Builders of small robot axes and gantries need a compact AC servo motor with its cables. It bolts to a standard 60 mm motor face, drives a ballscrew or reducer through a jaw coupling, and knows its position as soon as power returns. It starts and reverses often, so its rotor must be light. The drive is separate. No brake is needed.

The maker is an electric-motor factory that plans 100,000 a year. Its press gives one piece per stroke.

**Given interfaces**
- Mounting: 60 mm square face, pilot 50 h7 and 3 mm high, four 4.5 mm holes on a 70 mm circle.
- Shaft: 11 h6, ending 30 mm from the face, with a 4 mm key and an M4 end thread.
- Coupling: one half fitted, for a 30 mm four-lobed spider.
- Plugs: Mini Universal MATE-N-LOK, 4-way for power and earth, 9-way for the encoder.

| Need | Target or limit |
|---|---|
| Rated output | 200 W: 0.64 N m at 3000 rpm |
| Peak torque; top speed | 1.91 N m; 6000 rpm |
| Drive | 200 V three-phase, 1.5 A rms continuous, 6.5 A crest |
| Rotor inertia, without coupling | at most 0.16 kg cm² |
| Shaft load | 245 N radial, 15 mm from the face; 98 N axial, either way |
| Bearing life at 3000 rpm, both loads | at least 12,000 h |
| Position | absolute, 23 bits a turn; 16-bit turn count on an outside battery |
| Length behind mounting face | at most 90 mm |
| Height above shaft axis, without leads | at most 50 mm |
| Mass with coupling half, without leads | at most 1.0 kg |
| Sheathed length of each lead | at least 170 mm |
| Protection | IP65, except shaft passage and plugs |
| Surroundings | up to 40 °C, bolted to a metal machine |

## Design

**What the loads ask**

Two numbers drive the layout. The drive gives 1.5 A, so the motor needs 0.64 / 1.5 = 0.43 N m per ampere. The radial load of 245 N acts 15 mm ahead of the mounting face, outside both bearings, so the front bearing carries more than the load itself.

**A light rotor inside a short stator**

An outer rotor makes more torque from the same length, but inertia grows with the fourth power of diameter. I put the rotor inside: 29 mm across, in a 30 mm stator bore, with 0.5 mm of air gap. Both stacks are 22.4 mm long.

The magnets give 33 g × (12² + 14.5²) / 2 = 5.8 kg mm². The core gives 52 g × (7² + 12²) / 2 = 5.0. Shaft, end rings, the bearings' inner rings and code disc add about 3.1. That makes 0.14 kg cm².

A winding spread over many slots has long end turns, which cost length. I wind one coil on each of twelve teeth and use ten poles. Eight poles would also work, but their winding factor is 0.87 against 0.93, and they cog 24 times a turn instead of 60. Ten poles mean 500 Hz at 6000 rpm, so the sheets are 0.35 mm electrical steel.

**Copper, voltage and heat**

Each tooth gets 82 turns of 0.425 mm wire, with four coils in series per phase. That is 22 m of wire, or 2.7 ohm. The loss is 3 × 1.5² × 2.7 = 18 W cold and about 25 W at 120 °C. Current density is 1.5 / 0.142 = 10.6 A/mm², which is high. The stator is therefore potted in epoxy, and the frame grips it directly.

At 6000 rpm the voltage between phases is 0.43 × 628 / √3 = 156 V, and I estimate 181 V with cold magnets. More turns would ease the current but use up what is left of the 200 V.

Separate teeth would take more copper, but twelve joints then decide the roundness of the bore. I keep closed rings, wound by a needle through 2 mm slot mouths. Aramid paper lines the slots. PPS end caps carry the wire and 24 pins, and a ring-shaped board links the coils in star.

**Holding the stator when the frame is hot**

The frame is extruded 6063, 60 mm square and bored to 56 mm, which leaves 2 mm at the middle of each flat. A casting would need draft over 45.7 mm of length; the extrusion keeps its bolt lobes straight.

The stack is 0.04 to 0.14 mm tight. Heating the frame to 160 °C opens it by 56 × 23e-6 × 140 = 0.18 mm, enough to drop it over the stack. At 90 °C the aluminium has outgrown the steel by about 0.04 mm, so the loosest pair has no grip left. A 2.5 mm pin in a groove of the stack then takes the peak torque: 1.91 / 0.028 = 68 N. The resin helps.

**Bearings and the path of the shaft load**

The bearing centres are 42.7 mm apart and the load hangs 22.5 mm ahead of the front one. The front bearing takes 245 × 65.2 / 42.7 = 374 N and the rear one 129 N.

A wave spring pushes the rear bearing forward with 60 N, so an outward pull loads the front bearing with 158 N. The equivalent load is 0.56 × 374 + 1.77 × 158 = 489 N. A 6201 rated at 6.8 kN lasts (6800 / 489)³ million turns, about 15,000 h. A 12 × 28 × 8 mm bearing rated at 5.1 kN would last only about 6,300 h under the same load. The 608 at the rear lasts over 30,000 h.

The front bearing sits in the flange, so most of the load goes straight into the machine. A web and a screwed steel retainer hold its outer ring; a collar and a circlip hold the inner ring. The shaft is C45. Its critical notch is the circlip groove: 245 × 17.5 / 149 = 29 MPa nominal. Even a notch factor of 4 makes that 116 MPa, and C45 bears about 250 MPa in rotating bending.

Four M3 bolts tie bracket, frame and flange together. The rear bearing's radial load adds at most 129 × 43.7 / 63 = 89 N to one of them.

**Keeping the magnets on**

At 6000 rpm a 3.3 g magnet pulls outward with 0.0033 × 0.0133 × 628² = 17 N. Its bond to the core sees about 0.1 MPa. Ribs on the core place the magnets, and PPS rings reach over steps at both ends as a second hold.

**Reading 23 bits in a flat cap**

A magnetic sensor on the shaft's end is shorter, but it does not resolve a true 23 bits. I use a 29 mm glass code disc and reflective optical heads on my own board, under a 23 mm cap.

A track 0.003 mm off centre at 11.5 mm radius reads 0.26 mrad wrong, about 350 steps. Two heads opposite each other cancel that in their mean. A magnet in the disc's hub lets battery-fed sensors count turns; these and the board's other small chips are not drawn.

**Two outlets that keep water out**

O-rings of 1 mm cord sit in 0.8 mm of radial room. The flat gaskets are squeezed from 1 to 0.8 mm, and plastic standoffs set that gap. A lip seal runs on the shaft, whose track must be hardened there; that isn't in the model yet.

On each lead a crimped flange, trapped in its outlet, takes pull and twist. The earth wire has a slack loop, so it pulls tight last. The power cover's screws stand 12.5 mm off centre, where the frame is 4.9 mm thick instead of 2.

**Making 100,000 a year**

The front flange and rear bracket are A380 die castings, turned where they locate something. Cap, outlet cover and cable clamp are moulded PBT. The rotor sheet would fit in the slug from the stator's bore, but the press gives one piece per stroke, so each sheet has its own die and that slug is scrap. The sheets take 128 × 100,000 = 12.8 million strokes a year; whether the press has the hours must be worked out from its stroke rate. The shaft is turned, then ground on its seats.

The coupling half is 6061, held by a key, a clamp screw and a set screw. At peak torque the key's side sees 347 N / 12 mm² = 29 MPa.

**Order of assembly, and what can be repaired**

The stator is wound, the hot frame goes over it, the board is soldered and the resin poured. The rotor is pressed into the front bearing, secured by its circlip, and guided into the stator by a jig, because the magnets pull sideways. Bracket and tie bolts follow, then the oil seal. The code disc is centred on the turning shaft before its glue sets. Cap, leads and coupling half come last.

The encoder lead unplugs through a hatch under its clamp. The phase wires are soldered and potted in, so a power lead damaged inside the frame costs the motor.

**Check against the brief**

- Torque: to be tested. With magnets at 100 °C I estimate that 62 sheets a stack would give 0.63 N m at 1.5 A and 1.89 N m at 6.5 A crest, 1 to 2% short, and the drive's current is fixed. Both stacks therefore have 64 sheets: that gives 0.63 × 64 / 62 = 0.65 N m and 1.89 × 64 / 62 = 1.95 N m, but takes about 181 V at 6000 rpm instead of 175 V. The motor can't be released until a warm sample reaches both torques, as 2% in hand is less than my estimate may be out.
- 6000 rpm on 200 V: to be tested.
- Inertia: met, 0.14 of at most 0.16 kg cm².
- Shaft loads and bearing life: met by calculation, about 15,000 h at the front bearing against 12,000 h.
- Position: the heads resolve 23 bits; turn count and accuracy are to be tested, the latter also under an inward push that overcomes the 60 N spring.
- Length: met, 6.5 + 45.7 + 5 + 23 = 80.2 mm of 90 mm.
- Height: met, 43.8 mm over the clamp's screw heads, of 50 mm. The encoder lead leaves upward and needs about 60 mm where it bends.
- Mass: met by estimate. Stator 0.29, housing 0.18, rotor 0.18, the rest with the hub 0.2: about 0.86 kg of 1.0 kg.
- Leads: met, about 190 and 230 mm of jacket, at least 170 mm being asked.
- Mounting, shaft and plugs: met, as given.
- Coupling: open. The shaft reaches 30 − 23 = 7 mm past the hub's body into the spider. Either the spider's bore clears 11 mm, or hub and key must move 7 mm outward.
- IP65 and running at 40 °C: to be tested. Heat is the main risk at this current density: before release, a run at 1.5 A must keep the winding below the resin's 155 °C and the encoder below 105 °C.

One more weak spot: the tie bolts have only 3.2 mm of thread in the cast flange, so their tightening torque needs control, at a value still to be found by stripping threads in sample castings.

design.py (build123d, millimetres) builds the pieces and their assembly, and ends with product, the parts list, where each made piece names the folder of its shop programs. Its other words: bodies: what moves as one, the first standing still; joins: how the copies of a body hold; joints: a tree, each at 0 in the pose drawn; flexible: thin and springy; cables: drawn only; order: each copy with the way it comes from, and how far; show: about six seconds of the product at work; stands: false if it is held, hung or bolted down; mounted: what a wall, door or bench holds; yearly: how many are made in a year; spec: the ratings, loads, sizes and flows of such a product; drives: what moves each axis; tools: tool points with their payload; tolerances: datums, sizes and fits that matter, by piece. Part 1 of 3:

FILE: design.py
"""200 W AC servo motor with a 60 mm flange, two flying leads and a jaw hub on its shaft.

Round pieces are built along their own Z. In the motor's frame Z runs along the shaft from the
flange face (negative to the rear) and Y points to the side with the two outlets.
"""
from functools import cache
from math import cos, radians, sin, sqrt, tan

from build123d import *


# ---------------------------------------------------------------- outside
SQUARE = 60
HALF = SQUARE / 2
FLAT_W = 39                         # each side between its two corner reliefs
LOBE_R = 3.2
RELIEF_R = 2
LOBE_OUT, LOBE_SIDE = HALF - LOBE_R, FLAT_W / 2 - LOBE_R
TIE_AT = [(LOBE_SIDE, LOBE_OUT), (-LOBE_OUT, LOBE_SIDE), (-LOBE_SIDE, -LOBE_OUT), (LOBE_OUT, -LOBE_SIDE)]
CAP_SCREW_AT = [(y, x) for x, y in TIE_AT]
LOBE_HOLE = 3.3
FLANGE_T, FRAME_L, BRACKET_T, CAP_L = 6.5, 45.7, 5, 23
FRAME_Z = -FLANGE_T
BRACKET_Z = FRAME_Z - FRAME_L
CAP_Z = BRACKET_Z - BRACKET_T
TIE_L, TIE_HEAD_D, TIE_HEAD_H, CAP_SCREW_L = 55, 5.6, 2.4, 25
TIE_SHANK, TIE_THREAD_L, TIE_KEY, TIE_KEY_DEEP = 2.7, 10, 2.5, 1.3     # socket for an ISO 2936 hexagon key
LEAD_IN, EDGE_BREAK = 0.5, 0.3
DOWEL_D, DOWEL_L, DOWEL_AT = 2, 6, (12.6, -27.5)        # a spring pin in each end of the frame clocks flange and bracket
DOWEL_GRIP, DOWEL_WALL, DOWEL_HOLE, DOWEL_HOLE_L = 0.04, 0.4, 2.05, 3.5       # the castings' holes grip more lightly than the frame's

FLANGE_R = 6
PILOT_D, PILOT_H = 49.99, 3         # 50 h7
MOUNT_PCD, MOUNT_HOLE = 70, 4.5
NOTCH_W, NOTCH_DEEP = 7, 3.3        # the tie bolts end in these notches
CAST_STOCK, CAST_DRAFT, CORE_DRAFT, CAST_FILLET = 0.25, 2.5, 4, 1
SPIGOT_L, SPIGOT_PLAY, SPIGOT_WALL = 3, 0.02, 2.6
GROOVE_W, GROOVE_DEEP, GROOVE_AT, CORD = 1.5, 0.8, 0.8, 1     # O-ring grooves
SEAL_D, SEAL_W = 24, 4
WEB_BORE, WEB_RELIEF_D, WEB_RELIEF = 21, 28, 0.3
FRONT_BEARING = (12, 32, 10, 18.4)  # 6201: bore, outside, width, inner ring
FRONT_BEARING_Z = -2.5              # its front face
FRONT_BOSS_D, FLANGE_POCKET_Z = 37, -2.5
FRONT_BOSS_Z = FRONT_BEARING_Z - FRONT_BEARING[2]
RETAINER_PCD, RETAINER_T, RETAINER_BORE, RETAINER_D, RETAINER_EAR = 39, 1.5, 27, 36, 8
RETAINER_ANGLE, RETAINER_SCREW_L, RETAINER_BOSS_D = 90, 6, 6
RETAINER_TAP_L, RETAINER_DRILL_L, SEAT_PLAY = 5.4, 6.4, 0.02      # blind holes; the bearing is bonded in its H7 seat
M2_CLEAR, M2_SINK_D, M2_SINK_DOWN = 2.4, 4.6, 0.06
KIDNEY_PCD, KIDNEY_W, KIDNEY_ARC, KIDNEY_DEEP = 37, 7, 62, 2      # pockets in the pilot's face

# ---------------------------------------------------------------- stator, all of it
TEETH, LAMINATIONS, LAM_T = 12, 64, 0.35
STACK = LAMINATIONS * LAM_T
STACK_Z = -19                       # front face of both stacks
STACK_MIDDLE, STACK_REAR = STACK_Z - STACK / 2, STACK_Z - STACK
FRAME_BORE, REAR_BORE, SHRINK_FIT = 56, 55, 0.09        # half of it is left with the frame at 90 C
STATOR_BORE, TOOTH_W, SHOE_AT, YOKE_AT, SLOT_MOUTH = 30, 4, 15.8, 24.8, 2
STATOR_PIN_D, STATOR_PIN_L, STATOR_PIN_HOLE = 2.5, 5, 2.49      # solid, in a reamed hole, so that no resin gets past it
STATOR_PIN_Z, STATOR_PIN_IN = -36.7, 0.6                  # it stands in the frame's bore and clocks the stack by a groove
LINER, CUFF, NEEDLE_LANE = 0.25, 1.25, 1.1      # one sheet lines each slot and stands out of both ends, for 1.5 of creepage
LEDGE_Z, SADDLE_R = CUFF + 0.05, 0.4            # saddle and post reach over the cuffs
SADDLE_H = LEDGE_Z + SADDLE_R
INNER_WALL_H, INNER_WALL_W = 3, 6.2
POST_AT, POST_H, POST_W, BOARD_REST_H, BOARD_REST_W = 24.3, 3.1, 11.6, 4.9, 2.4
STACK_PEG_D, STACK_PEG_L, STACK_PEG_AT = 1.1, 2, 26.1   # the pegs' holes lie behind the teeth's roots, where the flux has parted
PIN_D, PIN_FIT, PIN_DEEP, PIN_COLLAR_D, PIN_COLLAR_T = 0.8, 0.01, 1.3, 1.3, 0.3
PIN_X, PIN_Y, PIN_WRAPS = 25.25, 3.9, 2
WIRE, WIRE_PITCH = 0.425, 0.48      # the copper, and over its enamel; 2.7 ohm a phase
WIRE_LAYERS = (17, 15, 16, 14, 12, 8)                   # 82 turns, each layer in the grooves of the one below
LAYER_STEP = WIRE_PITCH * sin(radians(60))
COIL_W, COIL_L = TOOTH_W + 2 * (LINER + 0.05), STACK + 2 * SADDLE_H    # the coil's window
LEAD_GROOVE_W, LEAD_KNEE, TAIL_R = 0.8, 1.9, 0.4        # the start lead passes under the layers in a groove of the post
RING_BOARD_D, RING_BOARD_BORE, RING_BOARD_T, PIN_HOLE, PIN_PROUD = 54.4, 32, 0.8, 1, 0.5
PIN_L = PIN_DEEP + BOARD_REST_H - POST_H + RING_BOARD_T + PIN_PROUD
RING_BOARD_Z = STACK_REAR - BOARD_REST_H
PHASE_PITCH, PHASE_PAD_Y, PHASE_HOLE = 5.8, 19.5, 1.4
WINDOW_W, WINDOW_L, WINDOW_Z, WINDOW_R = 16, 4.4, -47.1, 2        # the phase wires leave the frame here
WINDOW_BUSH_L, WINDOW_LIP, WINDOW_LIP_T, WINDOW_SQUEEZE = 2.4, 1.2, 0.8, 0.2
POWER_WIRE_D, SIGNAL_WIRE_D = 1.5, 0.8
WIRE_Z = RING_BOARD_Z - RING_BOARD_T - POWER_WIRE_D / 2 - 0.05
POTTING_FRONT, POTTING_REAR = 4.8, 7.5                  # over the stack's faces

# ---------------------------------------------------------------- rotor
ROTOR_ANGLE = 120                   # where the key points
SHAFT_D, SHAFT_OUT, SHAFT_STEP_Z = 10.995, 30, 3.5      # 11 h6
KEY_W, KEY_L, KEYWAY_W, KEYWAY_L, KEYWAY_DEEP = 4, 12, 3.98, 20, 2.5     # DIN 6885 in a P9 keyway; the key ends inside the hub
END_THREAD, END_THREAD_L, END_DRILL_L = 4, 8, 11
BEARING_FIT = 0.006                 # k5 journals
CLIP_T, CLIP_GROOVE_D, CLIP_GROOVE_W = 1, 11.5, 1.1     # DIN 471
COLLAR_D, CORE_BORE, CORE_FIT, REAR_SHOULDER_D = 17, 14, 0.03, 11     # the core is pressed against the collar
TAB_W, TAB_AT, TAB_PLAY = 3.9, 5.9, 0.2                 # each sheet's tab runs in a keyway of the shaft
POLES, CORE_D, ROTOR_D, RIB_W, RIB_H = 10, 24, 29, 0.9, 0.7
MAGNET_GLUE, MAGNET_STEP_L, MAGNET_STEP = 0.04, 1.5, 1
KEEPER_WEB, KEEPER_HUB = 1.5, 1.8
KEEPER_L = MAGNET_STEP_L + KEEPER_WEB
REAR_BEARING = (8, 22, 7, 12.5)     # 608
REAR_BEARING_Z = -46.7                # its front face
TAIL_D, TAIL_STEP_Z, TAIL_END_Z, TAIL_FLAT, TAIL_FLAT_L, TAIL_CENTRE_D = 6, -58.2, -62.7, 0.5, 4, 2

# ---------------------------------------------------------------- rear bracket, inside
WAVE_H, WAVE_FREE, WAVE_PRESS, WAVE_T, WAVE_D, WAVE_BORE = 1.6, 2.8, 0.3, 0.3, 21.6, 16.8     # 60 N as fitted
REAR_BOSS_D, BRACKET_WEB, BRACKET_BORE, REAR_SEAT_PLAY = 27.5, 3, 10, 0.01      # the seat is H6
REGISTER_D, REGISTER_H = 53, 1.5

# ---------------------------------------------------------------- encoder, all of it
DISC_HUB_D, DISC_HUB_L, DISC_SEAT_D, DISC_SEAT_T, DISC_SPIGOT_L, DISC_SET_Z = 12, 4.5, 18, 1, 2, 2.3
DISC_D, DISC_BORE, DISC_T, DISC_TRACK_R = 29, 11, 1, 11.5
DISC_SPIGOT_D = DISC_BORE - 0.4     # room to shift the disc's track onto the axis before its glue sets
TURN_MAGNET_D, TURN_MAGNET_T, GLUE_GAP = 8, 2, 0.05
CARRIER_D, CARRIER_PLAY, CARRIER_H, CARRIER_WALL, CARRIER_BOSS_D = 46, 0.15, 11, 1.8, 6
CARRIER_PCD, CARRIER_ANGLE, CARRIER_SCREW_L, M25_CLEAR = 39, 30, 16, 2.8
GATE_FLAT = 0.6                     # keeps the gate's stub inside the carrier's pilot and the insulators' ring
PEG_D, PEG_H, PEG_HOLE, PEG_AT = 1.4, 1.6, 1.5, [(-20.5, -5), (20.5, -5)]
FOOT_HOLE_AT, FOOT_HOLE_L = PEG_AT[1], 2                # one peg under the carrier clocks it on the bracket
BOARD_D, BOARD_T = 46, 1.2
HEAD_SIZE, HEAD_H, HEAD_ANGLES = 5, 1.5, (0, 180)       # two heads lie opposite each other, and their mean cancels run-out and bearing play
SOCKET_W, SOCKET_L, SOCKET_H, SOCKET_Y, SOCKET_PITCH, SIGNALS = 12, 4.4, 4.2, 20, 1.25, 7     # Molex CLIK-Mate
SOCKET_ROOM, SOCKET_PLUG_L, SOCKET_GRIP = (9.8, 3.2, 2.8), 5.7, 0.04
BOARD_Z = CAP_Z - CARRIER_H

# ---------------------------------------------------------------- rear cap and encoder outlet
GASKET_T, GASKET_FITTED, GASKET_INSET = 1, 0.8, 0.3     # all three gaskets are 40 Shore A
MOULD_DRAFT, CAP_EDGE_R = 1, 0.8
CAP_LOBE_L, CAP_WALL, CAP_BORE = 19.5, 2, REGISTER_D + 0.2
CAP_BAY, CAP_BAY_W = 55, 21         # the inside follows the four flats
HEAD_ROOM_R, HEAD_ROOM_L = 3.1, 3.5
LOBE_CORE_D, LOBE_CORE_L = 3.2, 13
CAP_HOLE, STANDOFF_D = 3.4, 5.8
OUTLET_W, OUTLET_FRONT_Z, ENCODER_EXIT_Z = 22, -56.7, -63.2
PLINTH_H, PLINTH_CLEAR = 4, 0.2
HATCH_FRONT, HATCH_REAR, HATCH_W, HATCH_DEEP = -5.6, -14.5, 17, 8.5   # from the cable's axis; the board's plug goes in through it
CLAMP_H, CLAMP_WALL, CLAMP_SLOPE_L, CLAMP_TAIL_H, CLAMP_R = 8, 1.5, 7.5, 2.6, 0.8
CLAMP_SCREW_PITCH, CLAMP_SCREW_L, CLAMP_HOLE, CLAMP_BOSS_D = 16, 14, 2.4, 4.6
CLAMP_PILOT, CLAMP_PILOT_L, CLAMP_PAD_Y = 1.75, 6.6, 26     # pads inside the cap keep these holes blind
CLAMP_PEG_D, CLAMP_PEG_L, CLAMP_PEG_AT, CLAMP_STANDOFF_D = 1.6, 1.5, (4, 8), 3.8
ENCODER_CABLE_D, BUSH_NOSE_D = 4.7, 6.6
BUSH_BOSS_D, BUSH_SQUEEZE = 10.6, 0.4
ENCODER_FERRULE = (8, 8, 0.8, 5.6, 3)                   # crimp flange: width, height, thickness, and its barrel's diameter and length
FERRULE_PLAY = 0.2

# ---------------------------------------------------------------- power outlet
COVER_Z = -35.7                       # its two screws
COVER_FRONT, COVER_REAR, COVER_W, COVER_TOP_W, COVER_H = 12.5, -20, 37, 30, 11
COVER_SKIRT, COVER_SLOPE_L, COVER_TAIL_H, COVER_R = 2, 7.8, 3, 1.2
COVER_SCREW_PITCH, COVER_SCREW_L, RECESS_W, RECESS_FLOOR = 25, 8, 6, 4.3
COVER_WALL, COVER_FRONT_WALL, COVER_ROOM_W, COVER_BOSS_D, COVER_STANDOFF_D = 1.5, 2, 26.8, 8.2, 4.4
SEAL_REAR, SEAL_RIB = BRACKET_Z - COVER_Z + 0.2, 2.5    # the gasket's rear land lies wholly on the frame, under a rib
COVER_ROOM_FRONT, COVER_ROOM_REAR = 5, SEAL_REAR + SEAL_RIB
POWER_CABLE_D, POWER_EXIT_H = 6.7, 5.1
GROMMET_W, GROMMET_FLANGE_W, GROMMET_FLANGE_L, GROMMET_SQUEEZE = 8.8, 10.2, 3, 0.4
POWER_FERRULE = (12, 8, 1, 7.6, 4)  # crimp flange, as the encoder's; it sits in a slot of the cover
EARTH_AT, EARTH_ANGLE, EARTH_POCKET_D = (-28.8, -10.3), 140, 6.4      # over the stack, which shuts its thread off from the resin
EARTH_SCREW_L, LOCK_WASHER_D, LOCK_WASHER_T = 4, 6, 0.4           # DIN 6798
EARTH_LOOP_Z, EARTH_LOOP_R = -40.2, 4.5                 # slack, so that the earth core is the last to pull tight
LUG_T, LUG_D, LUG_BARREL_D, LUG_BARREL_AT, LUG_BARREL_L = 0.8, 5.6, 2.8, 4, 3.5

# ---------------------------------------------------------------- jaw hub (for a 30 mm four-lobed spider)
HUB_Z, HUB_D, HUB_L, JAW_L, JAW_BORE, SPIDER_LOBE = 8, 30, 15, 10.5, 16, 9
JAW_W, JAW_GROOVE_W, JAW_GROOVE_DEEP = 12.8, 0.6, 0.3   # over the flats on a jaw's edges; the groove at its root
HUB_BORE, HUB_KEYWAY_W, HUB_KEYWAY_TO, SLIT_W = 11.01, 4.03, 7.3, 1.2     # 11 H7
HUB_SCREW_Y, HUB_SCREW_SEAT, HUB_SCREW_L, HUB_COUNTERBORE, M4_CLEAR = 11, 3, 10, 7.5, 4.5
HUB_SET_L, DISC_SET_L = 6, 3        # set screws

# ---------------------------------------------------------------- plugs (Mini Universal MATE-N-LOK)
PLUG_PITCH, PLUG_RIM, PLUG_BLOCK_L, PLUG_L, SILO = 4.14, 1.5, 13, 23.7, 3.5
CAVITY_D, CONTACT_AT, CONTACT_BARREL_L, CONTACT_PIN_D = 2.6, 5, 10, 1

UP = (Align.CENTER, Align.CENTER, Align.MIN)
DOWN = (Align.CENTER, Align.CENTER, Align.MAX)
CUT = Mode.SUBTRACT


def lean(length, degrees):
    """How far a drafted wall moves over its length."""
    return length * tan(radians(degrees))


def turned(points):
    """A half section (radius, z) to revolve about Z."""
    with BuildSketch(Plane.XZ) as half:
        with BuildLine():
            Polyline(*points, close=True)
        make_face()
    return half.sketch


@cache
def body_section():
    """The square with eight lobes and four corner reliefs that frame, bracket and cap share."""
    with BuildSketch() as section:
        for turn in (0, 90):
            RectangleRounded(SQUARE, FLAT_W, LOBE_R, rotation=turn)
            Rectangle(SQUARE, SQUARE / 5, rotation=turn + 45)
        roots = [v for v in section.vertices() if abs(abs(v.X) + abs(v.Y) - HALF * sqrt(2)) < 1e-3]
        fillet(roots, RELIEF_R)
    return section.sketch


def lobe_cutouts(places, radius):
    """Takes a lobe away round the screw that stands in it."""
    size = 4 * LOBE_R
    shift = size / 2 - radius
    with BuildSketch() as cutouts:
        with Locations(*[(x + shift * x / abs(x), y + shift * y / abs(y)) for x, y in places]):
            RectangleRounded(size, size, radius)
    return cutouts.sketch


def blind_hole(d, depth):
    """A drilled hole that rises from z = 0."""
    with BuildPart() as hole:
        revolve(turned([(0, 0), (d / 2, 0), (d / 2, depth), (0, depth + lean(d / 2, 20))]), Axis.Z)
    return hole.part


def spigot_cut(bore, way):
    """What the lathe takes from round a spigot that rises from z = 0: seat face, lead-in and O-ring groove."""
    r, floor, far = (bore - SPIGOT_PLAY) / 2, bore / 2 - GROOVE_DEEP, SQUARE
    inner = bore / 2 - SPIGOT_WALL - 1
    points = [(r, 0), (r, GROOVE_AT), (floor, GROOVE_AT), (floor, GROOVE_AT + GROOVE_W), (r, GROOVE_AT + GROOVE_W),
              (r, SPIGOT_L - EDGE_BREAK), (r - EDGE_BREAK, SPIGOT_L), (inner, SPIGOT_L), (inner, SPIGOT_L + 1), (far, SPIGOT_L + 1), (far, 0)]
    return [(x, way * z) for x, z in points]


# ================================================================ housing
@cache
def flange_casting():
    """The die casting of the front flange, with stock on the faces that are turned. Origin: flange face."""
    s = CAST_STOCK
    top, back, rim, boss, floor = PILOT_H + s, FRAME_Z - s, FRAME_Z - SPIGOT_L - s, FRONT_BOSS_Z - s, FLANGE_POCKET_Z
    pilot, spigot, pocket = PILOT_D / 2 + s, FRAME_BORE / 2 + s, FRAME_BORE / 2 - SPIGOT_WALL
    seal, web, seat, seal_z = SEAL_D / 2 - s, WEB_BORE / 2 - s, FRONT_BEARING[1] / 2 - s, PILOT_H - SEAL_W + s
    seat_z = FRONT_BEARING_Z - s
    with BuildPart() as kidney:
        with BuildSketch(Plane.XY.offset(top)):
            SlotArc(Edge.make_circle(KIDNEY_PCD / 2, start_angle=-KIDNEY_ARC / 2, end_angle=KIDNEY_ARC / 2), KIDNEY_W)
        extrude(amount=-KIDNEY_DEEP - s, taper=3 * CORE_DRAFT)
        fillet(kidney.edges().group_by(Axis.Z)[0], CAST_FILLET * 0.8)
    with BuildPart() as casting:
        with BuildSketch(Plane.XY.offset(back)):
            RectangleRounded(SQUARE, SQUARE, FLANGE_R)
        extrude(amount=s - back, taper=CAST_DRAFT / 2)
        revolve(turned([(0, top), (pilot, top), (pilot + lean(PILOT_H, CAST_DRAFT), s), (0, s)]), Axis.Z)
        revolve(turned([(0, back), (spigot + lean(SPIGOT_L, CAST_DRAFT), back), (spigot, rim), (0, rim)]), Axis.Z)
        revolve(turned([(0, floor), (pocket - lean(floor - rim, CORE_DRAFT), floor), (pocket, rim), (0, rim)]), Axis.Z, mode=CUT)
        with BuildSketch(Plane.XY.offset(floor)) as bosses:
            Circle(FRONT_BOSS_D / 2 + lean(floor - boss, CORE_DRAFT))
            with PolarLocations(RETAINER_PCD / 2, 3, RETAINER_ANGLE):
                Circle(RETAINER_BOSS_D / 2 + lean(floor - boss, CORE_DRAFT))
            fillet([v for v in bosses.vertices() if abs(v.Y) > 1e-3 and Vector(v.X, v.Y).length < RETAINER_PCD / 2], CAST_FILLET)
        extrude(amount=boss - floor, taper=CORE_DRAFT)
        fillet(casting.faces().filter_by(Plane.XY).filter_by_position(Axis.Z, floor - 0.01, floor + 0.01).edges(), CAST_FILLET * 0.8)
        revolve(turned([(0, top), (seal, top), (seal - lean(SEAL_W, CORE_DRAFT), seal_z), (web, seal_z), (web - lean(seal_z - seat_z, CORE_DRAFT), seat_z),
                        (seat - lean(seat_z - boss, CORE_DRAFT), seat_z), (seat, boss), (0, boss)]), Axis.Z, mode=CUT)
        with PolarLocations(0, 3, RETAINER_ANGLE + 60):
            add(kidney.part, mode=CUT)
        for k in range(4):
            with BuildSketch(Plane.XY.offset(s).rotated((0, 0, 90 * k))):
                with Locations((LOBE_SIDE, LOBE_OUT + NOTCH_W / 2)):
                    SlotCenterToCenter(NOTCH_W, NOTCH_W, rotation=90)
            extrude(amount=-NOTCH_DEEP - s, taper=CORE_DRAFT + 1, mode=CUT)
    return casting.part


def make_front_flange():
    seat, seal, far, drill = (FRONT_BEARING[1] + SEAT_PLAY) / 2, SEAL_D / 2, SQUARE, 1.6 / 2
    with BuildPart() as tapped:
        revolve(turned([(0, 0), (2 / 2, 0), (2 / 2, RETAINER_TAP_L), (drill, RETAINER_TAP_L), (drill, RETAINER_DRILL_L), (0, RETAINER_DRILL_L + lean(drill, 20))]), Axis.Z)
    with BuildPart() as flange:
        add(flange_casting())
        # mounting face and pilot
        revolve(turned([(0, PILOT_H), (PILOT_D / 2 - EDGE_BREAK, PILOT_H), (PILOT_D / 2, PILOT_H - EDGE_BREAK), (PILOT_D / 2, 0), (far, 0), (far, PILOT_H + 1), (0, PILOT_H + 1)]), Axis.Z, mode=CUT)
        revolve(turned([(r, z + FRAME_Z) for r, z in spigot_cut(FRAME_BORE, -1)]), Axis.Z, mode=CUT)
        # seal bore, web and bearing seat
        revolve(turned([(0, PILOT_H), (seal + LEAD_IN, PILOT_H), (seal, PILOT_H - LEAD_IN), (seal, PILOT_H - SEAL_W), (WEB_BORE / 2, PILOT_H - SEAL_W),
                        (WEB_BORE / 2, FRONT_BEARING_Z + WEB_RELIEF), (WEB_RELIEF_D / 2, FRONT_BEARING_Z + WEB_RELIEF), (WEB_RELIEF_D / 2, FRONT_BEARING_Z),
                        (seat, FRONT_BEARING_Z), (seat, FRONT_BOSS_Z + LEAD_IN), (seat + LEAD_IN, FRONT_BOSS_Z), (HALF, FRONT_BOSS_Z), (HALF, FRONT_BOSS_Z - 1), (0, FRONT_BOSS_Z - 1)]), Axis.Z, mode=CUT)
        with PolarLocations(MOUNT_PCD / 2, 4, 45):
            Hole(MOUNT_HOLE / 2)
        with Locations(*TIE_AT):
            Hole(3 / 2)
        with Locations((0, 0, FRONT_BOSS_Z)), PolarLocations(RETAINER_PCD / 2, 3, RETAINER_ANGLE):
            add(tapped.part, mode=CUT)
        with Locations((*DOWEL_AT, FRAME_Z)):
            add(blind_hole(DOWEL_HOLE, DOWEL_HOLE_L), mode=CUT)
    return flange.part


def make_frame():
    """Extruded tube. Origin: its front face."""
    front, rear, shoulder = FRAME_BORE / 2, REAR_BORE / 2, STACK_REAR - FRAME_Z
    ease = lean(LEAD_IN, 30)
    top = Plane(origin=(0, HALF, -FRAME_Z), x_dir=(0, 0, 1), z_dir=(0, 1, 0))
    with BuildPart() as frame:
        with BuildSketch():
            add(body_section())
            with Locations(*TIE_AT, *CAP_SCREW_AT):
                Circle(LOBE_HOLE / 2, mode=CUT)
        extrude(amount=-FRAME_L)
        revolve(turned([(0, 0), (front + ease, 0), (front, -LEAD_IN), (front, shoulder), (rear, shoulder), (rear, LEAD_IN - FRAME_L), (rear + ease, -FRAME_L), (0, -FRAME_L)]), Axis.Z, mode=CUT)
        with BuildSketch(top):
            with Locations((WINDOW_Z, 0)):
                RectangleRounded(WINDOW_L, WINDOW_W, WINDOW_R)
            with Locations((COVER_Z, -COVER_SCREW_PITCH / 2), (COVER_Z, COVER_SCREW_PITCH / 2)):
                Circle(2.5 / 2)
            with Locations(EARTH_AT):
                Circle(3 / 2)
            with Locations((STATOR_PIN_Z, 0)):
                Circle(STATOR_PIN_HOLE / 2)
        extrude(amount=-HALF / 3, mode=CUT)
        with Locations(Pos(*DOWEL_AT) * Rot(180, 0, 0), Pos(*DOWEL_AT, -FRAME_L)):
            add(blind_hole(DOWEL_D, DOWEL_L / 2), mode=CUT)
    return frame.part


@cache
def bracket_casting():
    """The die casting of the rear bracket. Origin: the face that meets the frame."""
    s = CAST_STOCK
    rim, back, ring, boss = SPIGOT_L + s, -BRACKET_T - s, -BRACKET_T - REGISTER_H - s, REAR_BEARING_Z - BRACKET_Z + s
    floor, seat_z = BRACKET_WEB - BRACKET_T, REAR_BEARING_Z - REAR_BEARING[2] - WAVE_H - BRACKET_Z + s
    spigot, pocket, seat, hole = REAR_BORE / 2 + s, REAR_BORE / 2 - SPIGOT_WALL, REAR_BEARING[1] / 2 - s, BRACKET_BORE / 2 - s
    outer, inner, slope = REGISTER_D / 2 + s, CARRIER_D / 2 - s, lean(REGISTER_H, 2 * CORE_DRAFT)
    with BuildPart() as casting:
        with BuildSketch(Plane.XY.offset(s)):
            add(body_section())
        extrude(amount=back - s, taper=CAST_DRAFT)
        revolve(turned([(0, s), (spigot + lean(SPIGOT_L, CAST_DRAFT), s), (spigot, rim), (0, rim)]), Axis.Z)
        revolve(turned([(inner - slope, back), (outer + slope, back), (outer, ring), (inner, ring)]), Axis.Z)
        revolve(turned([(0, floor), (pocket - lean(rim - floor, CORE_DRAFT + 1), floor), (pocket, rim), (0, rim)]), Axis.Z, mode=CUT)
        with Locations((0, 0, floor)):
            Cone(REAR_BOSS_D / 2 + lean(boss - floor, CORE_DRAFT), REAR_BOSS_D / 2, boss - floor, align=UP)
            with PolarLocations(CARRIER_PCD / 2, 3, CARRIER_ANGLE):
                Cone(CARRIER_BOSS_D / 2, CARRIER_BOSS_D / 2 + lean(floor, 2 * CORE_DRAFT), -floor, align=UP)
        fillet(casting.faces().filter_by(Plane.XY).filter_by_position(Axis.Z, floor - 0.01, floor + 0.01).edges(), CAST_FILLET * 0.8)
        revolve(turned([(0, boss), (seat, boss), (seat - lean(boss - seat_z, CORE_DRAFT), seat_z), (hole, seat_z), (hole - lean(seat_z - back, 2 * CORE_DRAFT), back), (0, back)]), Axis.Z, mode=CUT)
    return casting.part


def make_rear_bracket():
    seat, boss = (REAR_BEARING[1] + REAR_SEAT_PLAY) / 2, REAR_BEARING_Z - BRACKET_Z
    seat_z, back, ring = boss - REAR_BEARING[2] - WAVE_H, -BRACKET_T, -BRACKET_T - REGISTER_H
    outer, inner, far = REGISTER_D / 2, CARRIER_D / 2, SQUARE
    with BuildPart() as bracket:
        add(bracket_casting())
        revolve(turned(spigot_cut(REAR_BORE, 1)), Axis.Z, mode=CUT)
        # floating bearing's seat and the register for cap and carrier
        revolve(turned([(0, boss + 1), (HALF, boss + 1), (HALF, boss), (seat + LEAD_IN, boss), (seat, boss - LEAD_IN), (seat, seat_z), (BRACKET_BORE / 2, seat_z),
                        (BRACKET_BORE / 2, back), (inner, back), (inner, ring + EDGE_BREAK), (inner + EDGE_BREAK, ring), (outer - EDGE_BREAK, ring), (outer, ring + EDGE_BREAK),
                        (outer, back), (far, back), (far, ring - 1), (0, ring - 1)]), Axis.Z, mode=CUT)
        with Locations(*TIE_AT):
            Hole(LOBE_HOLE / 2)
        with Locations(*CAP_SCREW_AT):
            Hole(3 / 2)
        with PolarLocations(CARRIER_PCD / 2, 3, CARRIER_ANGLE):
            Hole(2.5 / 2)
        with Locations(Pos(*DOWEL_AT) * Rot(180, 0, 0)):
            add(blind_hole(DOWEL_HOLE, DOWEL_HOLE_L), mode=CUT)
        with Locations((*FOOT_HOLE_AT, back)):
            add(blind_hole(PEG_HOLE, FOOT_HOLE_L), mode=CUT)
    return bracket.part


def tie_bolt_section(shank):
    """(radius, z) of the headed blank, from the tip to the crown."""
    r, crown = TIE_HEAD_D / 2, TIE_HEAD_D * 0.3
    dome = [(crown + (r - crown) * cos(radians(a)), TIE_HEAD_H * (0.45 + 0.55 * sin(radians(a)))) for a in range(0, 91, 15)]
    return [(0, -TIE_L), (shank / 2 - 0.2, -TIE_L), (shank / 2, EDGE_BREAK - TIE_L), (shank / 2, 0), (r, 0), *dome, (0, TIE_HEAD_H)]


def make_tie_bolt():
    """M3 pan head bolt with a hexagon socket and a short thread, longer than the standard ones go. Origin: under its head."""
    r, crown = TIE_HEAD_D / 2, TIE_HEAD_D * 0.3
    with BuildPart() as bolt:
        with BuildSketch(Plane.XZ):
            with BuildLine():
                Polyline((crown, TIE_HEAD_H), (0, TIE_HEAD_H), (0, -TIE_L), (1.15, -TIE_L), (1.5, 0.4 - TIE_L), (1.5, TIE_THREAD_L - TIE_L),
                         (TIE_SHANK / 2, TIE_THREAD_L - TIE_L), (TIE_SHANK / 2, 0), (r, 0), (r, TIE_HEAD_H * 0.45))
                RadiusArc((r, TIE_HEAD_H * 0.45), (crown, TIE_HEAD_H), -TIE_HEAD_H * 0.55)
            make_face()
        revolve(axis=Axis.Z)
        with BuildSketch(Plane.XY.offset(TIE_HEAD_H)):
            RegularPolygon(TIE_KEY / 2, 6, major_radius=False)
        extrude(amount=-TIE_KEY_DEEP, mode=CUT)
    return bolt.part


def retainer_outline():
    with BuildSketch() as outline:
        Circle(RETAINER_D / 2)
        with PolarLocations(RETAINER_PCD / 2, 3, RETAINER_ANGLE):
            Circle(RETAINER_EAR / 2)
        fillet([v for v in outline.vertices() if abs(v.Y) > 1e-3 and Vector(v.X, v.Y).length < RETAINER_PCD / 2], 2 * RETAINER_T)
    return outline.sketch


def make_bearing_retainer():
    """Backs the outer ring of the front bearing. Origin: on the flange's boss; Z points to the rear"""
    with BuildPart() as retainer:
        extrude(retainer_outline(), amount=RETAINER_T)
        Hole(RETAINER_BORE / 2)
        with Locations((0, 0, RETAINER_T)), PolarLocations(RETAINER_PCD / 2, 3, RETAINER_ANGLE):
            CounterSinkHole(M2_CLEAR / 2, M2_SINK_D / 2, counter_sink_angle=90)
    return retainer.part


# ================================================================ stator
SLOT_ANGLE = 180 / TEETH


def beside_slot_middle(x, gap):
    """The point at x along a tooth that stays gap short of the middle of the next slot."""
    return x, lean(x, SLOT_ANGLE) - gap / cos(radians(SLOT_ANGLE))


def with_far_side(side):
    """Points in one half of the slot between the tooth on +X and the next one, and their images in the other half."""
    c, s = cos(radians(2 * SLOT_ANGLE)), sin(radians(2 * SLOT_ANGLE))
    return side + [(x * c + y * s, x * s - y * c) for x, y in reversed(side[:-1])]


def slot_corners():
    """From the bore round to the bore."""
    return with_far_side([beside_slot_middle(STATOR_BORE / 2 - 2, SLOT_MOUTH / 2), beside_slot_middle(SHOE_AT, SLOT_MOUTH / 2), *liner_corners(0)[1:4]])


def liner_corners(inset):
    """A line that keeps its distance from shoes, teeth and yoke."""
    near, far, flank = SHOE_AT + inset, YOKE_AT - inset, TOOTH_W / 2 + inset
    return with_far_side([(near, beside_slot_middle(SHOE_AT, NEEDLE_LANE / 2)[1]), (near, flank), (far, flank), beside_slot_middle(far, 0)])


def stator_groove():
    with BuildSketch() as groove:
        with Locations((0, FRAME_BORE / 2)):
            RectangleRounded(STATOR_PIN_D + 0.1, 2 * (STATOR_PIN_IN + 0.1), LAM_T / 2)
    return groove.sketch


@cache
def stator_face():
    with BuildSketch() as slot:
        Polygon(*slot_corners(), align=None)
    with BuildSketch() as face:
        Circle((FRAME_BORE + SHRINK_FIT) / 2)
        with PolarLocations(0, TEETH):
            add(slot.sketch, mode=CUT)
        Circle(STATOR_BORE / 2, mode=CUT)
        with PolarLocations(STACK_PEG_AT, TEETH):
            Circle(STACK_PEG_D / 2, mode=CUT)
        add(stator_groove(), mode=CUT)
    return face.sketch


def make_stator_lamination():
    with BuildPart() as lamination:
        extrude(stator_face(), amount=LAM_T)
    return lamination.part


def make_slot_liner():
    """Aramid paper, creased to the slot. Origin: the motor's axis, in the middle of the stack."""
    with BuildPart() as liner:
        with BuildSketch() as section:
            Polygon(*liner_corners(0), *liner_corners(LINER)[::-1], align=None)
            for inset in (0, LINER):
                fillet([section.vertices().sort_by_distance(corner)[0] for corner in liner_corners(inset)[1:-1]], 2 * LINER - inset)
        extrude(amount=STACK / 2 + CUFF, both=True)
    return liner.part


def make_tooth_insulator():
    """End cap of one tooth: its foot stands between the liners' cuffs. Origin: the motor's axis, on the stack's end."""
    bore, back = STATOR_BORE / 2, REAR_BORE / 2 - 0.2 - GATE_FLAT
    outward = (Align.MIN, Align.CENTER)
    with BuildPart() as insulator:
        with BuildSketch():
            for start, length, across in ((SHOE_AT, YOKE_AT - SHOE_AT, TOOTH_W), (YOKE_AT, back - YOKE_AT, POST_W)):
                with Locations((start, 0)):
                    Rectangle(length, across, align=outward)
        extrude(amount=LEDGE_Z)
        with Locations((bore, 0)):
            Box(SHOE_AT - bore, INNER_WALL_W, INNER_WALL_H, align=(*outward, Align.MIN))
        with BuildSketch(Plane.YZ.offset(SHOE_AT)) as saddle:
            with Locations((0, LEDGE_Z)):
                Rectangle(COIL_W, SADDLE_R, align=(Align.CENTER, Align.MIN))
            fillet(saddle.vertices().group_by(Axis.Y)[-1], SADDLE_R - 0.05)
        extrude(amount=YOKE_AT - SHOE_AT)
        for across, height in ((POST_W, POST_H), (BOARD_REST_W, BOARD_REST_H)):
            with BuildSketch(Plane.XY.offset(LEDGE_Z)):
                with Locations((POST_AT, 0)):
                    Rectangle(back - POST_AT, across, align=outward)
            extrude(amount=height - LEDGE_Z, taper=MOULD_DRAFT)
        with Locations((YOKE_AT, -(COIL_W + WIRE_PITCH) / 2, LEDGE_Z)):
            Box(YOKE_AT - POST_AT, LEAD_GROOVE_W, POST_H, align=(Align.MAX, Align.CENTER, Align.MIN), mode=CUT)
        with Locations((PIN_X, 0, POST_H)), GridLocations(0, 2 * PIN_Y, 1, 2):
            Cylinder((PIN_D - PIN_FIT) / 2, PIN_DEEP, align=DOWN, mode=CUT)
        with Locations((STACK_PEG_AT, 0)):
            Cone(STACK_PEG_D / 2 - lean(STACK_PEG_L, MOULD_DRAFT), STACK_PEG_D / 2, STACK_PEG_L, align=DOWN)
    return insulator.part


def coil_turns():
    """Layer and place of each turn; places count inward from the yoke."""
    return [(layer, place) for layer, count in enumerate(WIRE_LAYERS) for place in range(count)[::-1 if layer % 2 else 1]]


def pin_wraps(side, start):
    """The corners of the turns round a pin, rising from its collar; start: the angle of the first."""
    r, low = (PIN_D + WIRE) / 2, STACK / 2 + POST_H + PIN_COLLAR_T + WIRE_PITCH / 2
    return [(Vector(PIN_X, side * PIN_Y, low + k * WIRE_PITCH / 4) + Vector(r * sqrt(2), 0).rotate(Axis.Z, start + side * -90 * k), r * 0.95) for k in range(4 * PIN_WRAPS + 1)]


def coil_path():
    """The wire's corners, each with its radius, from the start pin to the end pin. It steps to the next place or layer at the rear end."""
    def corner(layer, place, side, end, climb=0):
        out = WIRE_PITCH / 2 + layer * LAYER_STEP
        over = (layer + climb + 0.5) * WIRE_PITCH if end > 0 else out
        return Vector(POST_AT - (place + 0.5 + layer % 2 / 2) * WIRE_PITCH, side * (COIL_W / 2 + out), end * (COIL_L / 2 + over)), SADDLE_R + out

    turns, start, end = coil_turns(), pin_wraps(-1, 225), pin_wraps(1, 45)
    x, y, _ = corner(*turns[0], -1, 1)[0]
    groove, top = POST_AT + WIRE_PITCH / 2, start[0][0].Z
    path = [*start[::-1], (Vector(groove, y, top), TAIL_R), (Vector(groove, y, STACK / 2 + LEAD_KNEE), TAIL_R), (Vector(x, y, STACK / 2 + CUFF / 2), TAIL_R)]
    for turn, after in zip(turns, turns[1:]):
        path += [corner(*turn, -1, -1), corner(*turn, 1, -1), corner(*turn, 1, 1, after[0] % 2 > turn[0] % 2), corner(*after, -1, 1)]
    x, y, _ = corner(*turns[-1], 1, 1)[0]
    return path + [corner(*turns[-1], -1, -1), corner(*turns[-1], 1, -1), (Vector(x, y, top), TAIL_R), *end]


def coil_line():
    corners = coil_path()
    here, edges = corners[0][0], []
    for (before, _), (at, radius), (after, _) in zip(corners, corners[1:], corners[2:]):
        come, go = (at - before).normalized(), (after - at).normalized()
        back = lean(radius, come.get_angle(go) / 2)
        edges += [Edge.make_line(here, at - come * back), Edge.make_tangent_arc(at - come * back, come, at + go * back)]
        here = at + go * back
    return Wire([*edges, Edge.make_line(here, (here + corners[-1][0]) / 2)])


def make_coil():
    """Enamelled wire, needle-wound on one tooth and wrapped round its two pins. Origin: the motor's axis, in the middle of the stack."""
    line = coil_line()
    with BuildPart() as coil:
        with BuildSketch(Plane(origin=line @ 0, z_dir=line % 0)):
            RegularPolygon(WIRE / 2, 6)
        sweep(path=line, clean=False)
    return coil.part


def coil_room():
    """The solid that the layers fill between the insulators' walls, window included."""
    with BuildPart() as room:
        for layer, count in enumerate(WIRE_LAYERS):
            out, rear = WIRE_PITCH + layer * LAYER_STEP, (layer + 2) * WIRE_PITCH
            with BuildSketch(Plane.YZ.offset(YOKE_AT)):
                with Locations((0, (rear - out) / 2)):
                    RectangleRounded(COIL_W + 2 * out, COIL_L + out + rear, out)
            extrude(amount=POST_AT - YOKE_AT - (count + layer % 2 / 2) * WIRE_PITCH - (0 if layer else LINER))
    return room.part


def pin_section():
    r, collar, top, tip = PIN_D / 2, PIN_COLLAR_D / 2, PIN_DEEP + PIN_COLLAR_T, PIN_D / 5
    return [(0, 0), (r - tip, 0), (r, tip), (r, PIN_DEEP), (collar, PIN_DEEP), (collar, top), (r, top), (r, PIN_L - tip), (r - tip, PIN_L), (0, PIN_L)]


def make_coil_pin():
    """Its knurled foot is pressed into the bobbin up to the collar."""
    with BuildPart() as pin:
        revolve(turned(pin_section()), Axis.Z)
    return pin.part


def pin_places():
    """Start and end pin of each coil, seen from the rear."""
    return [Rot(0, 0, k * 360 / TEETH) * Pos(PIN_X, side * PIN_Y) for k in range(TEETH) for side in (-1, 1)]


def make_connection_board():
    """Links the coils in star and takes the three phase wires."""
    with BuildPart() as board:
        with BuildSketch():
            Circle(RING_BOARD_D / 2)
            Circle(RING_BOARD_BORE / 2, mode=CUT)
            with Locations(*pin_places()):
                Circle(PIN_HOLE / 2, mode=CUT)
            with Locations((0, PHASE_PAD_Y)), GridLocations(PHASE_PITCH, 0, 3, 1):
                Circle(PHASE_HOLE / 2, mode=CUT)
        extrude(amount=RING_BOARD_T)
    return board.part


def make_potting():
    """Resin poured round a mandrel under vacuum: it fills the slots and covers coils, board, pins and the phase wires' joints. Origin: as the coils."""
    face, skin = STACK / 2, 0.05
    front, rear, posts = -face - POTTING_FRONT, face + POTTING_REAR, face + BOARD_REST_H
    inner, outer, wall, post = SHOE_AT + 4 * LINER, POST_AT - 2 * skin, face + INNER_WALL_H + skin, POST_AT - skin
    with BuildPart() as tooth:      # the resin also soaks the turns and the gaps round them
        add(coil_room())
        for near, far, across, low, high in ((STATOR_BORE / 2 - 1, SHOE_AT + LINER + skin, INNER_WALL_W + NEEDLE_LANE + 2 * skin, -wall, wall),
                                             (post, HALF, POST_W + 2 * skin, -face - POST_H - skin, face + POST_H + skin),
                                             (post, HALF, BOARD_REST_W + 2 * skin, -posts - skin, posts),
                                             (post, YOKE_AT + skin, 2 * lean(YOKE_AT + 1, SLOT_ANGLE), -face - LEDGE_Z, face + LEDGE_Z),
                                             (POST_AT - 2 * WIRE_PITCH, PIN_X + PIN_D + 2 * skin, POST_W - 2 * WIRE, face, posts)):
            with Locations((near, 0, low)):
                Box(far - near, across, high - low, align=(Align.MIN, Align.CENTER, Align.MIN))
    with BuildPart() as resin:
        revolve(turned([(STATOR_BORE / 2, front), (FRAME_BORE / 2, front), (FRAME_BORE / 2, -face), (outer, -face), (outer, face), (REAR_BORE / 2, face),
                        (REAR_BORE / 2, rear), (STATOR_BORE / 2, rear), (STATOR_BORE / 2, face), (inner, face), (inner, -face), (STATOR_BORE / 2, -face)]), Axis.Z)
        with PolarLocations(STATOR_BORE / 2, TEETH, SLOT_ANGLE):
            Box(inner + 1 - STATOR_BORE / 2, NEEDLE_LANE - 2 * skin, STACK, align=(Align.MIN, Align.CENTER, Align.CENTER))
        with PolarLocations(0, TEETH):
            add(tooth.part, mode=CUT)
        with BuildSketch(Plane.XY.offset(posts)):
            Circle(RING_BOARD_D / 2 + skin)
            Circle(RING_BOARD_BORE / 2 - skin, mode=CUT)
        extrude(amount=RING_BOARD_T + 2 * skin, mode=CUT)
        with Locations((0, 0, posts)), Locations(*pin_places()):
            Cylinder(PIN_D / 2 + skin, RING_BOARD_T + PIN_PROUD + skin, align=UP, mode=CUT)
        with BuildSketch(Plane.XZ.offset(POWER_WIRE_D - PHASE_PAD_Y)):
            with Locations((0, STACK_MIDDLE - WIRE_Z)), GridLocations(PHASE_PITCH, 0, 3, 1):
                Circle(POWER_WIRE_D / 2 + skin)
        extrude(amount=-HALF, mode=CUT)
    return resin.part


# ================================================================ rotor
def shaft_steps():
    """Diameter and front end of each step, from the output end to the encoder's."""
    return [(SHAFT_D, SHAFT_OUT), (FRONT_BEARING[0] + BEARING_FIT, SHAFT_STEP_Z), (COLLAR_D, FRONT_BOSS_Z), (CORE_BORE + CORE_FIT, STACK_Z),
            (REAR_SHOULDER_D, STACK_REAR - 1), (REAR_BEARING[0] + BEARING_FIT, REAR_BEARING_Z), (TAIL_D - 0.02, TAIL_STEP_Z)]


def shaft_profile():
    """(radius, z) from the output end to the tail, with a lead-in on each step."""
    steps = shaft_steps()
    points = [(SHAFT_D / 2 - LEAD_IN, SHAFT_OUT), (SHAFT_D / 2, SHAFT_OUT - LEAD_IN)]
    for (before, _), (d, z) in zip(steps, steps[1:]):
        if d > before:
            points += [(before / 2, z), (d / 2 - EDGE_BREAK, z), (d / 2, z - EDGE_BREAK)]
        else:
            points += [(before / 2, z + EDGE_BREAK), (before / 2 - EDGE_BREAK, z), (d / 2, z)]
    return points + [(steps[-1][0] / 2, TAIL_END_Z + EDGE_BREAK), (steps[-1][0] / 2 - EDGE_BREAK, TAIL_END_Z)]


def shaft_keyways():
    """Floor, open end and length along Z of the hub's keyway and the core's."""
    return [(SHAFT_D / 2 - KEYWAY_DEEP, SHAFT_OUT, -KEYWAY_L), (TAB_AT - TAB_PLAY, STACK_REAR - 1, STACK + 1 + KEYWAY_W / 2)]


def make_shaft():
    """Origin: in the flange face. Both keyways and the tail's flat face +X."""
    drill = (END_THREAD - 0.7) / 2
    with BuildPart() as shaft:
        revolve(turned([(0, SHAFT_OUT), *shaft_profile(), (TAIL_CENTRE_D / 2, TAIL_END_Z), (0, TAIL_END_Z + lean(TAIL_CENTRE_D / 2, 60))]), Axis.Z)
        with BuildSketch(Plane.XY.offset(FRONT_BEARING_Z)):     # circlip groove
            Circle(COLLAR_D / 2)
            Circle(CLIP_GROOVE_D / 2, mode=CUT)
        extrude(amount=CLIP_GROOVE_W, mode=CUT)
        # tapped end
        revolve(turned([(0, SHAFT_OUT), (END_THREAD / 2 + EDGE_BREAK, SHAFT_OUT), (END_THREAD / 2, SHAFT_OUT - EDGE_BREAK), (END_THREAD / 2, SHAFT_OUT - END_THREAD_L),
                        (drill, SHAFT_OUT - END_THREAD_L), (drill, SHAFT_OUT - END_DRILL_L), (0, SHAFT_OUT - END_DRILL_L - lean(drill, 20))]), Axis.Z, mode=CUT)
        for floor, mouth, length in shaft_keyways():
            with BuildSketch(Plane.YZ.offset(floor)):
                with Locations((0, mouth)):
                    SlotOverall(2 * abs(length), KEYWAY_W, rotation=90)
            extrude(amount=KEY_W, mode=CUT)
        with Locations((TAIL_D / 2 - TAIL_FLAT, 0, TAIL_END_Z)):
            Box(TAIL_D, TAIL_D, TAIL_FLAT_L, align=(Align.MIN, Align.CENTER, Align.MIN), mode=CUT)
    return shaft.part


@cache
def rotor_outline():
    with BuildSketch() as outline:
        Circle(CORE_D / 2)
        with PolarLocations(CORE_D / 2, POLES, 180 / POLES):
            Rectangle(2 * RIB_H, RIB_W)
    return outline.sketch


def rotor_bore():
    with BuildSketch() as bore:
        Circle(CORE_BORE / 2)
        with Locations((TAB_AT, 0)):
            RectangleRounded(CORE_BORE, TAB_W, LAM_T, align=(Align.MIN, Align.CENTER), mode=CUT)
    return bore.sketch


def make_rotor_lamination():
    """Its ribs place the magnets, and its tab keeps the ribs of all sheets in line"""
    with BuildPart() as lamination:
        extrude(rotor_outline(), amount=LAM_T)
        extrude(rotor_bore(), amount=LAM_T, mode=CUT)
    return lamination.part


def make_magnet():
    """Arc segment, stepped at both ends. Origin: the motor's axis, in the middle of the stack"""
    inner, outer, step, half = CORE_D / 2 + MAGNET_GLUE, ROTOR_D / 2, ROTOR_D / 2 - MAGNET_STEP, STACK / 2
    end = half + MAGNET_STEP_L - 0.1
    with BuildPart() as magnet:
        revolve(turned([(inner, -end), (step, -end), (step, 0.1 - half), (outer, 0.1 - half), (outer, half - 0.1), (step, half - 0.1), (step, end), (inner, end)]).rotate(Axis.Z, -180 / POLES),
                Axis.Z, 360 / POLES)
        with PolarLocations(CORE_D / 2, POLES, 180 / POLES):
            Box(CORE_D / 2, RIB_W + 2 * MAGNET_GLUE, 2 * STACK, mode=CUT)
    return magnet.part


def keeper_section():
    bore, hub, lip, rim = COLLAR_D / 2 + GLUE_GAP, COLLAR_D / 2 + KEEPER_HUB, ROTOR_D / 2 - MAGNET_STEP + GLUE_GAP, ROTOR_D / 2
    slope = lean(MAGNET_STEP_L, MOULD_DRAFT)
    return [(bore + EDGE_BREAK, 0), (hub, 0), (hub + slope, MAGNET_STEP_L), (lip, MAGNET_STEP_L), (lip + slope, 0), (rim, 0),
            (rim - lean(KEEPER_L, MOULD_DRAFT), KEEPER_L), (bore + EDGE_BREAK, KEEPER_L), (bore, KEEPER_L - EDGE_BREAK), (bore, EDGE_BREAK)]


def make_magnet_retainer():
    """End ring whose lip lies over the magnets' steps; it passes over the shaft's collar. Origin: on the stack's end"""
    with BuildPart() as keeper:
        revolve(turned(keeper_section()), Axis.Z)
    return keeper.part

def make_jaw_hub():
    """Clamping hub with two jaws. Origin: its rear face; key and jaws lie on X, the slit on +Y."""
    r, bore, middle, root = HUB_D / 2, HUB_BORE / 2, HUB_L / 2, HUB_D / 2 - JAW_GROOVE_DEEP
    with BuildPart() as hub:
        revolve(turned([(bore + LEAD_IN, 0), (r - LEAD_IN, 0), (r, LEAD_IN), (r, HUB_L), (root, HUB_L), (root, HUB_L + JAW_GROOVE_W), (r, HUB_L + JAW_GROOVE_W),
                        (r, HUB_L + JAW_L - EDGE_BREAK), (r - EDGE_BREAK, HUB_L + JAW_L), (JAW_BORE / 2, HUB_L + JAW_L), (JAW_BORE / 2, HUB_L), (bore, HUB_L), (bore, LEAD_IN)]), Axis.Z)
        with BuildSketch(Plane.XY.offset(HUB_L)):
            Circle(HUB_D)
            with PolarLocations(SPIDER_LOBE / sqrt(2) + r, 2):
                RegularPolygon(r, 4, mode=CUT)
            with Locations((0, JAW_W / 2 + r), (0, -JAW_W / 2 - r)):
                Rectangle(2 * HUB_D, HUB_D)
        extrude(amount=JAW_L, mode=CUT)
        with BuildSketch():     # keyway and slit
            Rectangle(HUB_KEYWAY_TO, HUB_KEYWAY_W, align=(Align.MIN, Align.CENTER))
            Rectangle(SLIT_W, HUB_D, align=(Align.CENTER, Align.MIN))
        extrude(amount=HUB_L, mode=CUT)
        for start, d, length in ((HUB_SCREW_SEAT, HUB_COUNTERBORE, r), (0, M4_CLEAR, r), (0, 4, -r)):
            with BuildSketch(Plane.YZ.offset(start)):
                with Locations((HUB_SCREW_Y, middle)):
                    Circle(d / 2)
            extrude(amount=length, mode=CUT)
        with BuildSketch(Plane.YZ):
            with Locations((0, middle)):
                Circle(3 / 2)
        extrude(amount=r, mode=CUT)
    return hub.part


# ================================================================ encoder
def make_disc_hub():
    """Carries the code disc and the turn magnet. Origin: the end on the shaft's shoulder; Z points to the rear."""
    bore, body, seat, spigot, pocket = TAIL_D / 2, DISC_HUB_D / 2, DISC_SEAT_D / 2, DISC_SPIGOT_D / 2, (TURN_MAGNET_D + GLUE_GAP) / 2
    face = DISC_HUB_L + DISC_SEAT_T
    end = face + DISC_SPIGOT_L
    with BuildPart() as hub:
        revolve(turned([(bore + EDGE_BREAK, 0), (body - EDGE_BREAK, 0), (body, EDGE_BREAK), (body, DISC_HUB_L), (seat, DISC_HUB_L), (seat, face), (spigot, face),
                        (spigot, end - EDGE_BREAK), (spigot - EDGE_BREAK, end), (pocket, end), (pocket, end - TURN_MAGNET_T), (bore, end - TURN_MAGNET_T), (bore, EDGE_BREAK)]), Axis.Z)
        with BuildSketch(Plane.YZ):
            with Locations((0, DISC_SET_Z)):
                Circle(2.5 / 2)
        extrude(amount=-body, mode=CUT)
    return hub.part


def make_encoder_carrier():
    """Holds the board at its height over the disc and keeps dust off. Origin: on the bracket; Z points to the rear."""
    r, slope = (CARRIER_D - CARRIER_PLAY) / 2, lean(CARRIER_H, MOULD_DRAFT)
    with BuildPart() as carrier:
        Cone(r, r - slope, CARRIER_H, align=UP)
        Cone(r - CARRIER_WALL, r - CARRIER_WALL - slope, CARRIER_H, align=UP, mode=CUT)
        with PolarLocations(CARRIER_PCD / 2, 3, CARRIER_ANGLE):
            Cone(CARRIER_BOSS_D / 2 - 2 * slope, CARRIER_BOSS_D / 2 - slope, CARRIER_H, align=UP)
            Cone(M25_CLEAR / 2 + slope / 2, M25_CLEAR / 2, CARRIER_H, align=UP, mode=CUT)
        with Locations(*PEG_AT):
            Cone(PEG_D - 2 * slope, PEG_D - slope, CARRIER_H, align=UP)
            with Locations((0, 0, CARRIER_H)):
                Cone(PEG_D / 2, PEG_D / 2 - lean(PEG_H, 3 * MOULD_DRAFT), PEG_H, align=UP)
        with Locations(PEG_AT[0]):
            Cone(PEG_D / 2 - lean(PEG_H, 3 * MOULD_DRAFT), PEG_D / 2, PEG_H, align=DOWN)
        with BuildSketch(Plane.YZ):
            Polygon((-HALF, 0), (GATE_FLAT - r, 0), (GATE_FLAT + slope - r, CARRIER_H), (-HALF, CARRIER_H), align=None)
        extrude(amount=r, both=True, mode=CUT)
    return carrier.part


def make_encoder_board():
    with BuildPart() as board:
        with BuildSketch():
            Circle(BOARD_D / 2)
            with PolarLocations(CARRIER_PCD / 2, 3, CARRIER_ANGLE):
                Circle(M25_CLEAR / 2, mode=CUT)
            with Locations(*PEG_AT):
                Circle(PEG_HOLE / 2, mode=CUT)
        extrude(amount=BOARD_T)
    return board.part


# ================================================================ covers
PLINTH_TOP = Plane(origin=(0, HALF + PLINTH_H, ENCODER_EXIT_Z - CAP_Z), x_dir=(0, 0, 1), z_dir=(0, 1, 0))
OUTLET_FRONT, OUTLET_REAR = OUTLET_FRONT_Z - ENCODER_EXIT_Z, CAP_Z - CAP_L - ENCODER_EXIT_Z
CLAMP_SCREW_AT = [(0, side * CLAMP_SCREW_PITCH / 2) for side in (-1, 1)]
CLAMP_PEGS = [(CLAMP_PEG_AT[0], side * CLAMP_PEG_AT[1]) for side in (-1, 1)]


def outlet_outline(inset=0):
    with BuildSketch() as outline:
        with Locations(((OUTLET_FRONT + OUTLET_REAR) / 2, 0)):
            RectangleRounded(OUTLET_FRONT - OUTLET_REAR - 2 * inset, OUTLET_W - 2 * inset, max(2 * CLAMP_R - inset, CLAMP_R))
    return outline.sketch


def band_outline(inset, top):
    """The raised band down the cap's rear, from the outlet to round the axis."""
    with BuildSketch() as outline:
        Circle(OUTLET_W / 2 - inset)
        Rectangle(OUTLET_W - 2 * inset, top, align=(Align.CENTER, Align.MIN))
    return outline.sketch


def cap_mouth(bore, bay):
    with BuildSketch() as mouth:
        Circle(bore / 2)
        for turn in (0, 90):
            RectangleRounded(bay, CAP_BAY_W, CAP_WALL, rotation=turn)
        fillet([v for v in mouth.vertices() if abs(Vector(v.X, v.Y).length - bore / 2) < 1e-4 and min(abs(v.X), abs(v.Y)) > 1], CAP_WALL / 2)
    return mouth.sketch


@cache
def cap_outside():
    """The cap as a solid block. Origin: on the rear bracket."""
    with BuildPart() as cap:
        with BuildSketch(Plane.XY.offset(-GASKET_FITTED)):
            add(body_section())
        extrude(amount=GASKET_FITTED - CAP_LOBE_L, taper=MOULD_DRAFT)
        fillet(cap.edges().group_by(Axis.Z)[0], CAP_EDGE_R)
        with BuildSketch(Plane.XY.offset(CAP_WALL - CAP_LOBE_L)):
            add(band_outline(0, HALF + 1))
        extrude(amount=CAP_LOBE_L - CAP_WALL - CAP_L, taper=MOULD_DRAFT)
        with Locations((0, HALF, -GASKET_FITTED)):
            Box(OUTLET_W, CAP_WALL, CAP_LOBE_L - CAP_WALL - GASKET_FITTED, align=DOWN)
        foot = PLINTH_TOP.offset(PLINTH_CLEAR - PLINTH_H)
        split(bisect_by=foot, keep=Keep.BOTTOM)
        extrude(foot * outlet_outline(), amount=PLINTH_H - PLINTH_CLEAR, taper=MOULD_DRAFT / 2)
    return cap.part


@cache
def cap_room():
    """All that opens toward the cap's mouth: its inside, the lobes' holes and the room for the tie bolts' heads."""
    with BuildPart() as room:
        with BuildSketch(Plane.XY.offset(-GASKET_FITTED)):
            add(cap_mouth(CAP_BORE, CAP_BAY))
        extrude(amount=GASKET_FITTED + CAP_WALL - CAP_LOBE_L, taper=MOULD_DRAFT)
        with BuildSketch(Plane.XY.offset(CAP_WALL - CAP_LOBE_L)):
            add(band_outline(CAP_WALL, HALF - 2 * CAP_WALL))
        extrude(amount=CAP_LOBE_L - CAP_L, taper=MOULD_DRAFT)
        fillet(room.faces().filter_by(Plane.XY).sort_by(Axis.Z)[1].outer_wire().edges(), CAP_EDGE_R)
        with BuildSketch(Plane.XY.offset(CAP_WALL - CAP_LOBE_L)):
            with Locations((0, CLAMP_PAD_Y)), GridLocations(CLAMP_SCREW_PITCH + CAP_WALL, 0, 2, 1):
                RectangleRounded(CLAMP_BOSS_D + CAP_WALL, 2 * CAP_WALL, CAP_EDGE_R, align=(Align.CENTER, Align.MIN))
        extrude(amount=CAP_LOBE_L - CAP_WALL + ENCODER_EXIT_Z - CAP_Z + CLAMP_BOSS_D / 2, taper=MOULD_DRAFT, mode=CUT)
        with BuildSketch(Plane.XY.offset(-GASKET_FITTED)):
            add(lobe_cutouts(TIE_AT, HEAD_ROOM_R))
        extrude(amount=GASKET_FITTED - HEAD_ROOM_L, taper=MOULD_DRAFT)
        with Locations((0, 0, -HEAD_ROOM_L)), Locations(*TIE_AT):
            Cone(LOBE_CORE_D / 2 - lean(LOBE_CORE_L, MOULD_DRAFT), LOBE_CORE_D / 2, LOBE_CORE_L, align=DOWN)
        with Locations(*CAP_SCREW_AT):
            Cone(CAP_HOLE / 2 - 0.1, CAP_HOLE / 2 + 0.1, CAP_LOBE_L, align=DOWN)
    return room.part
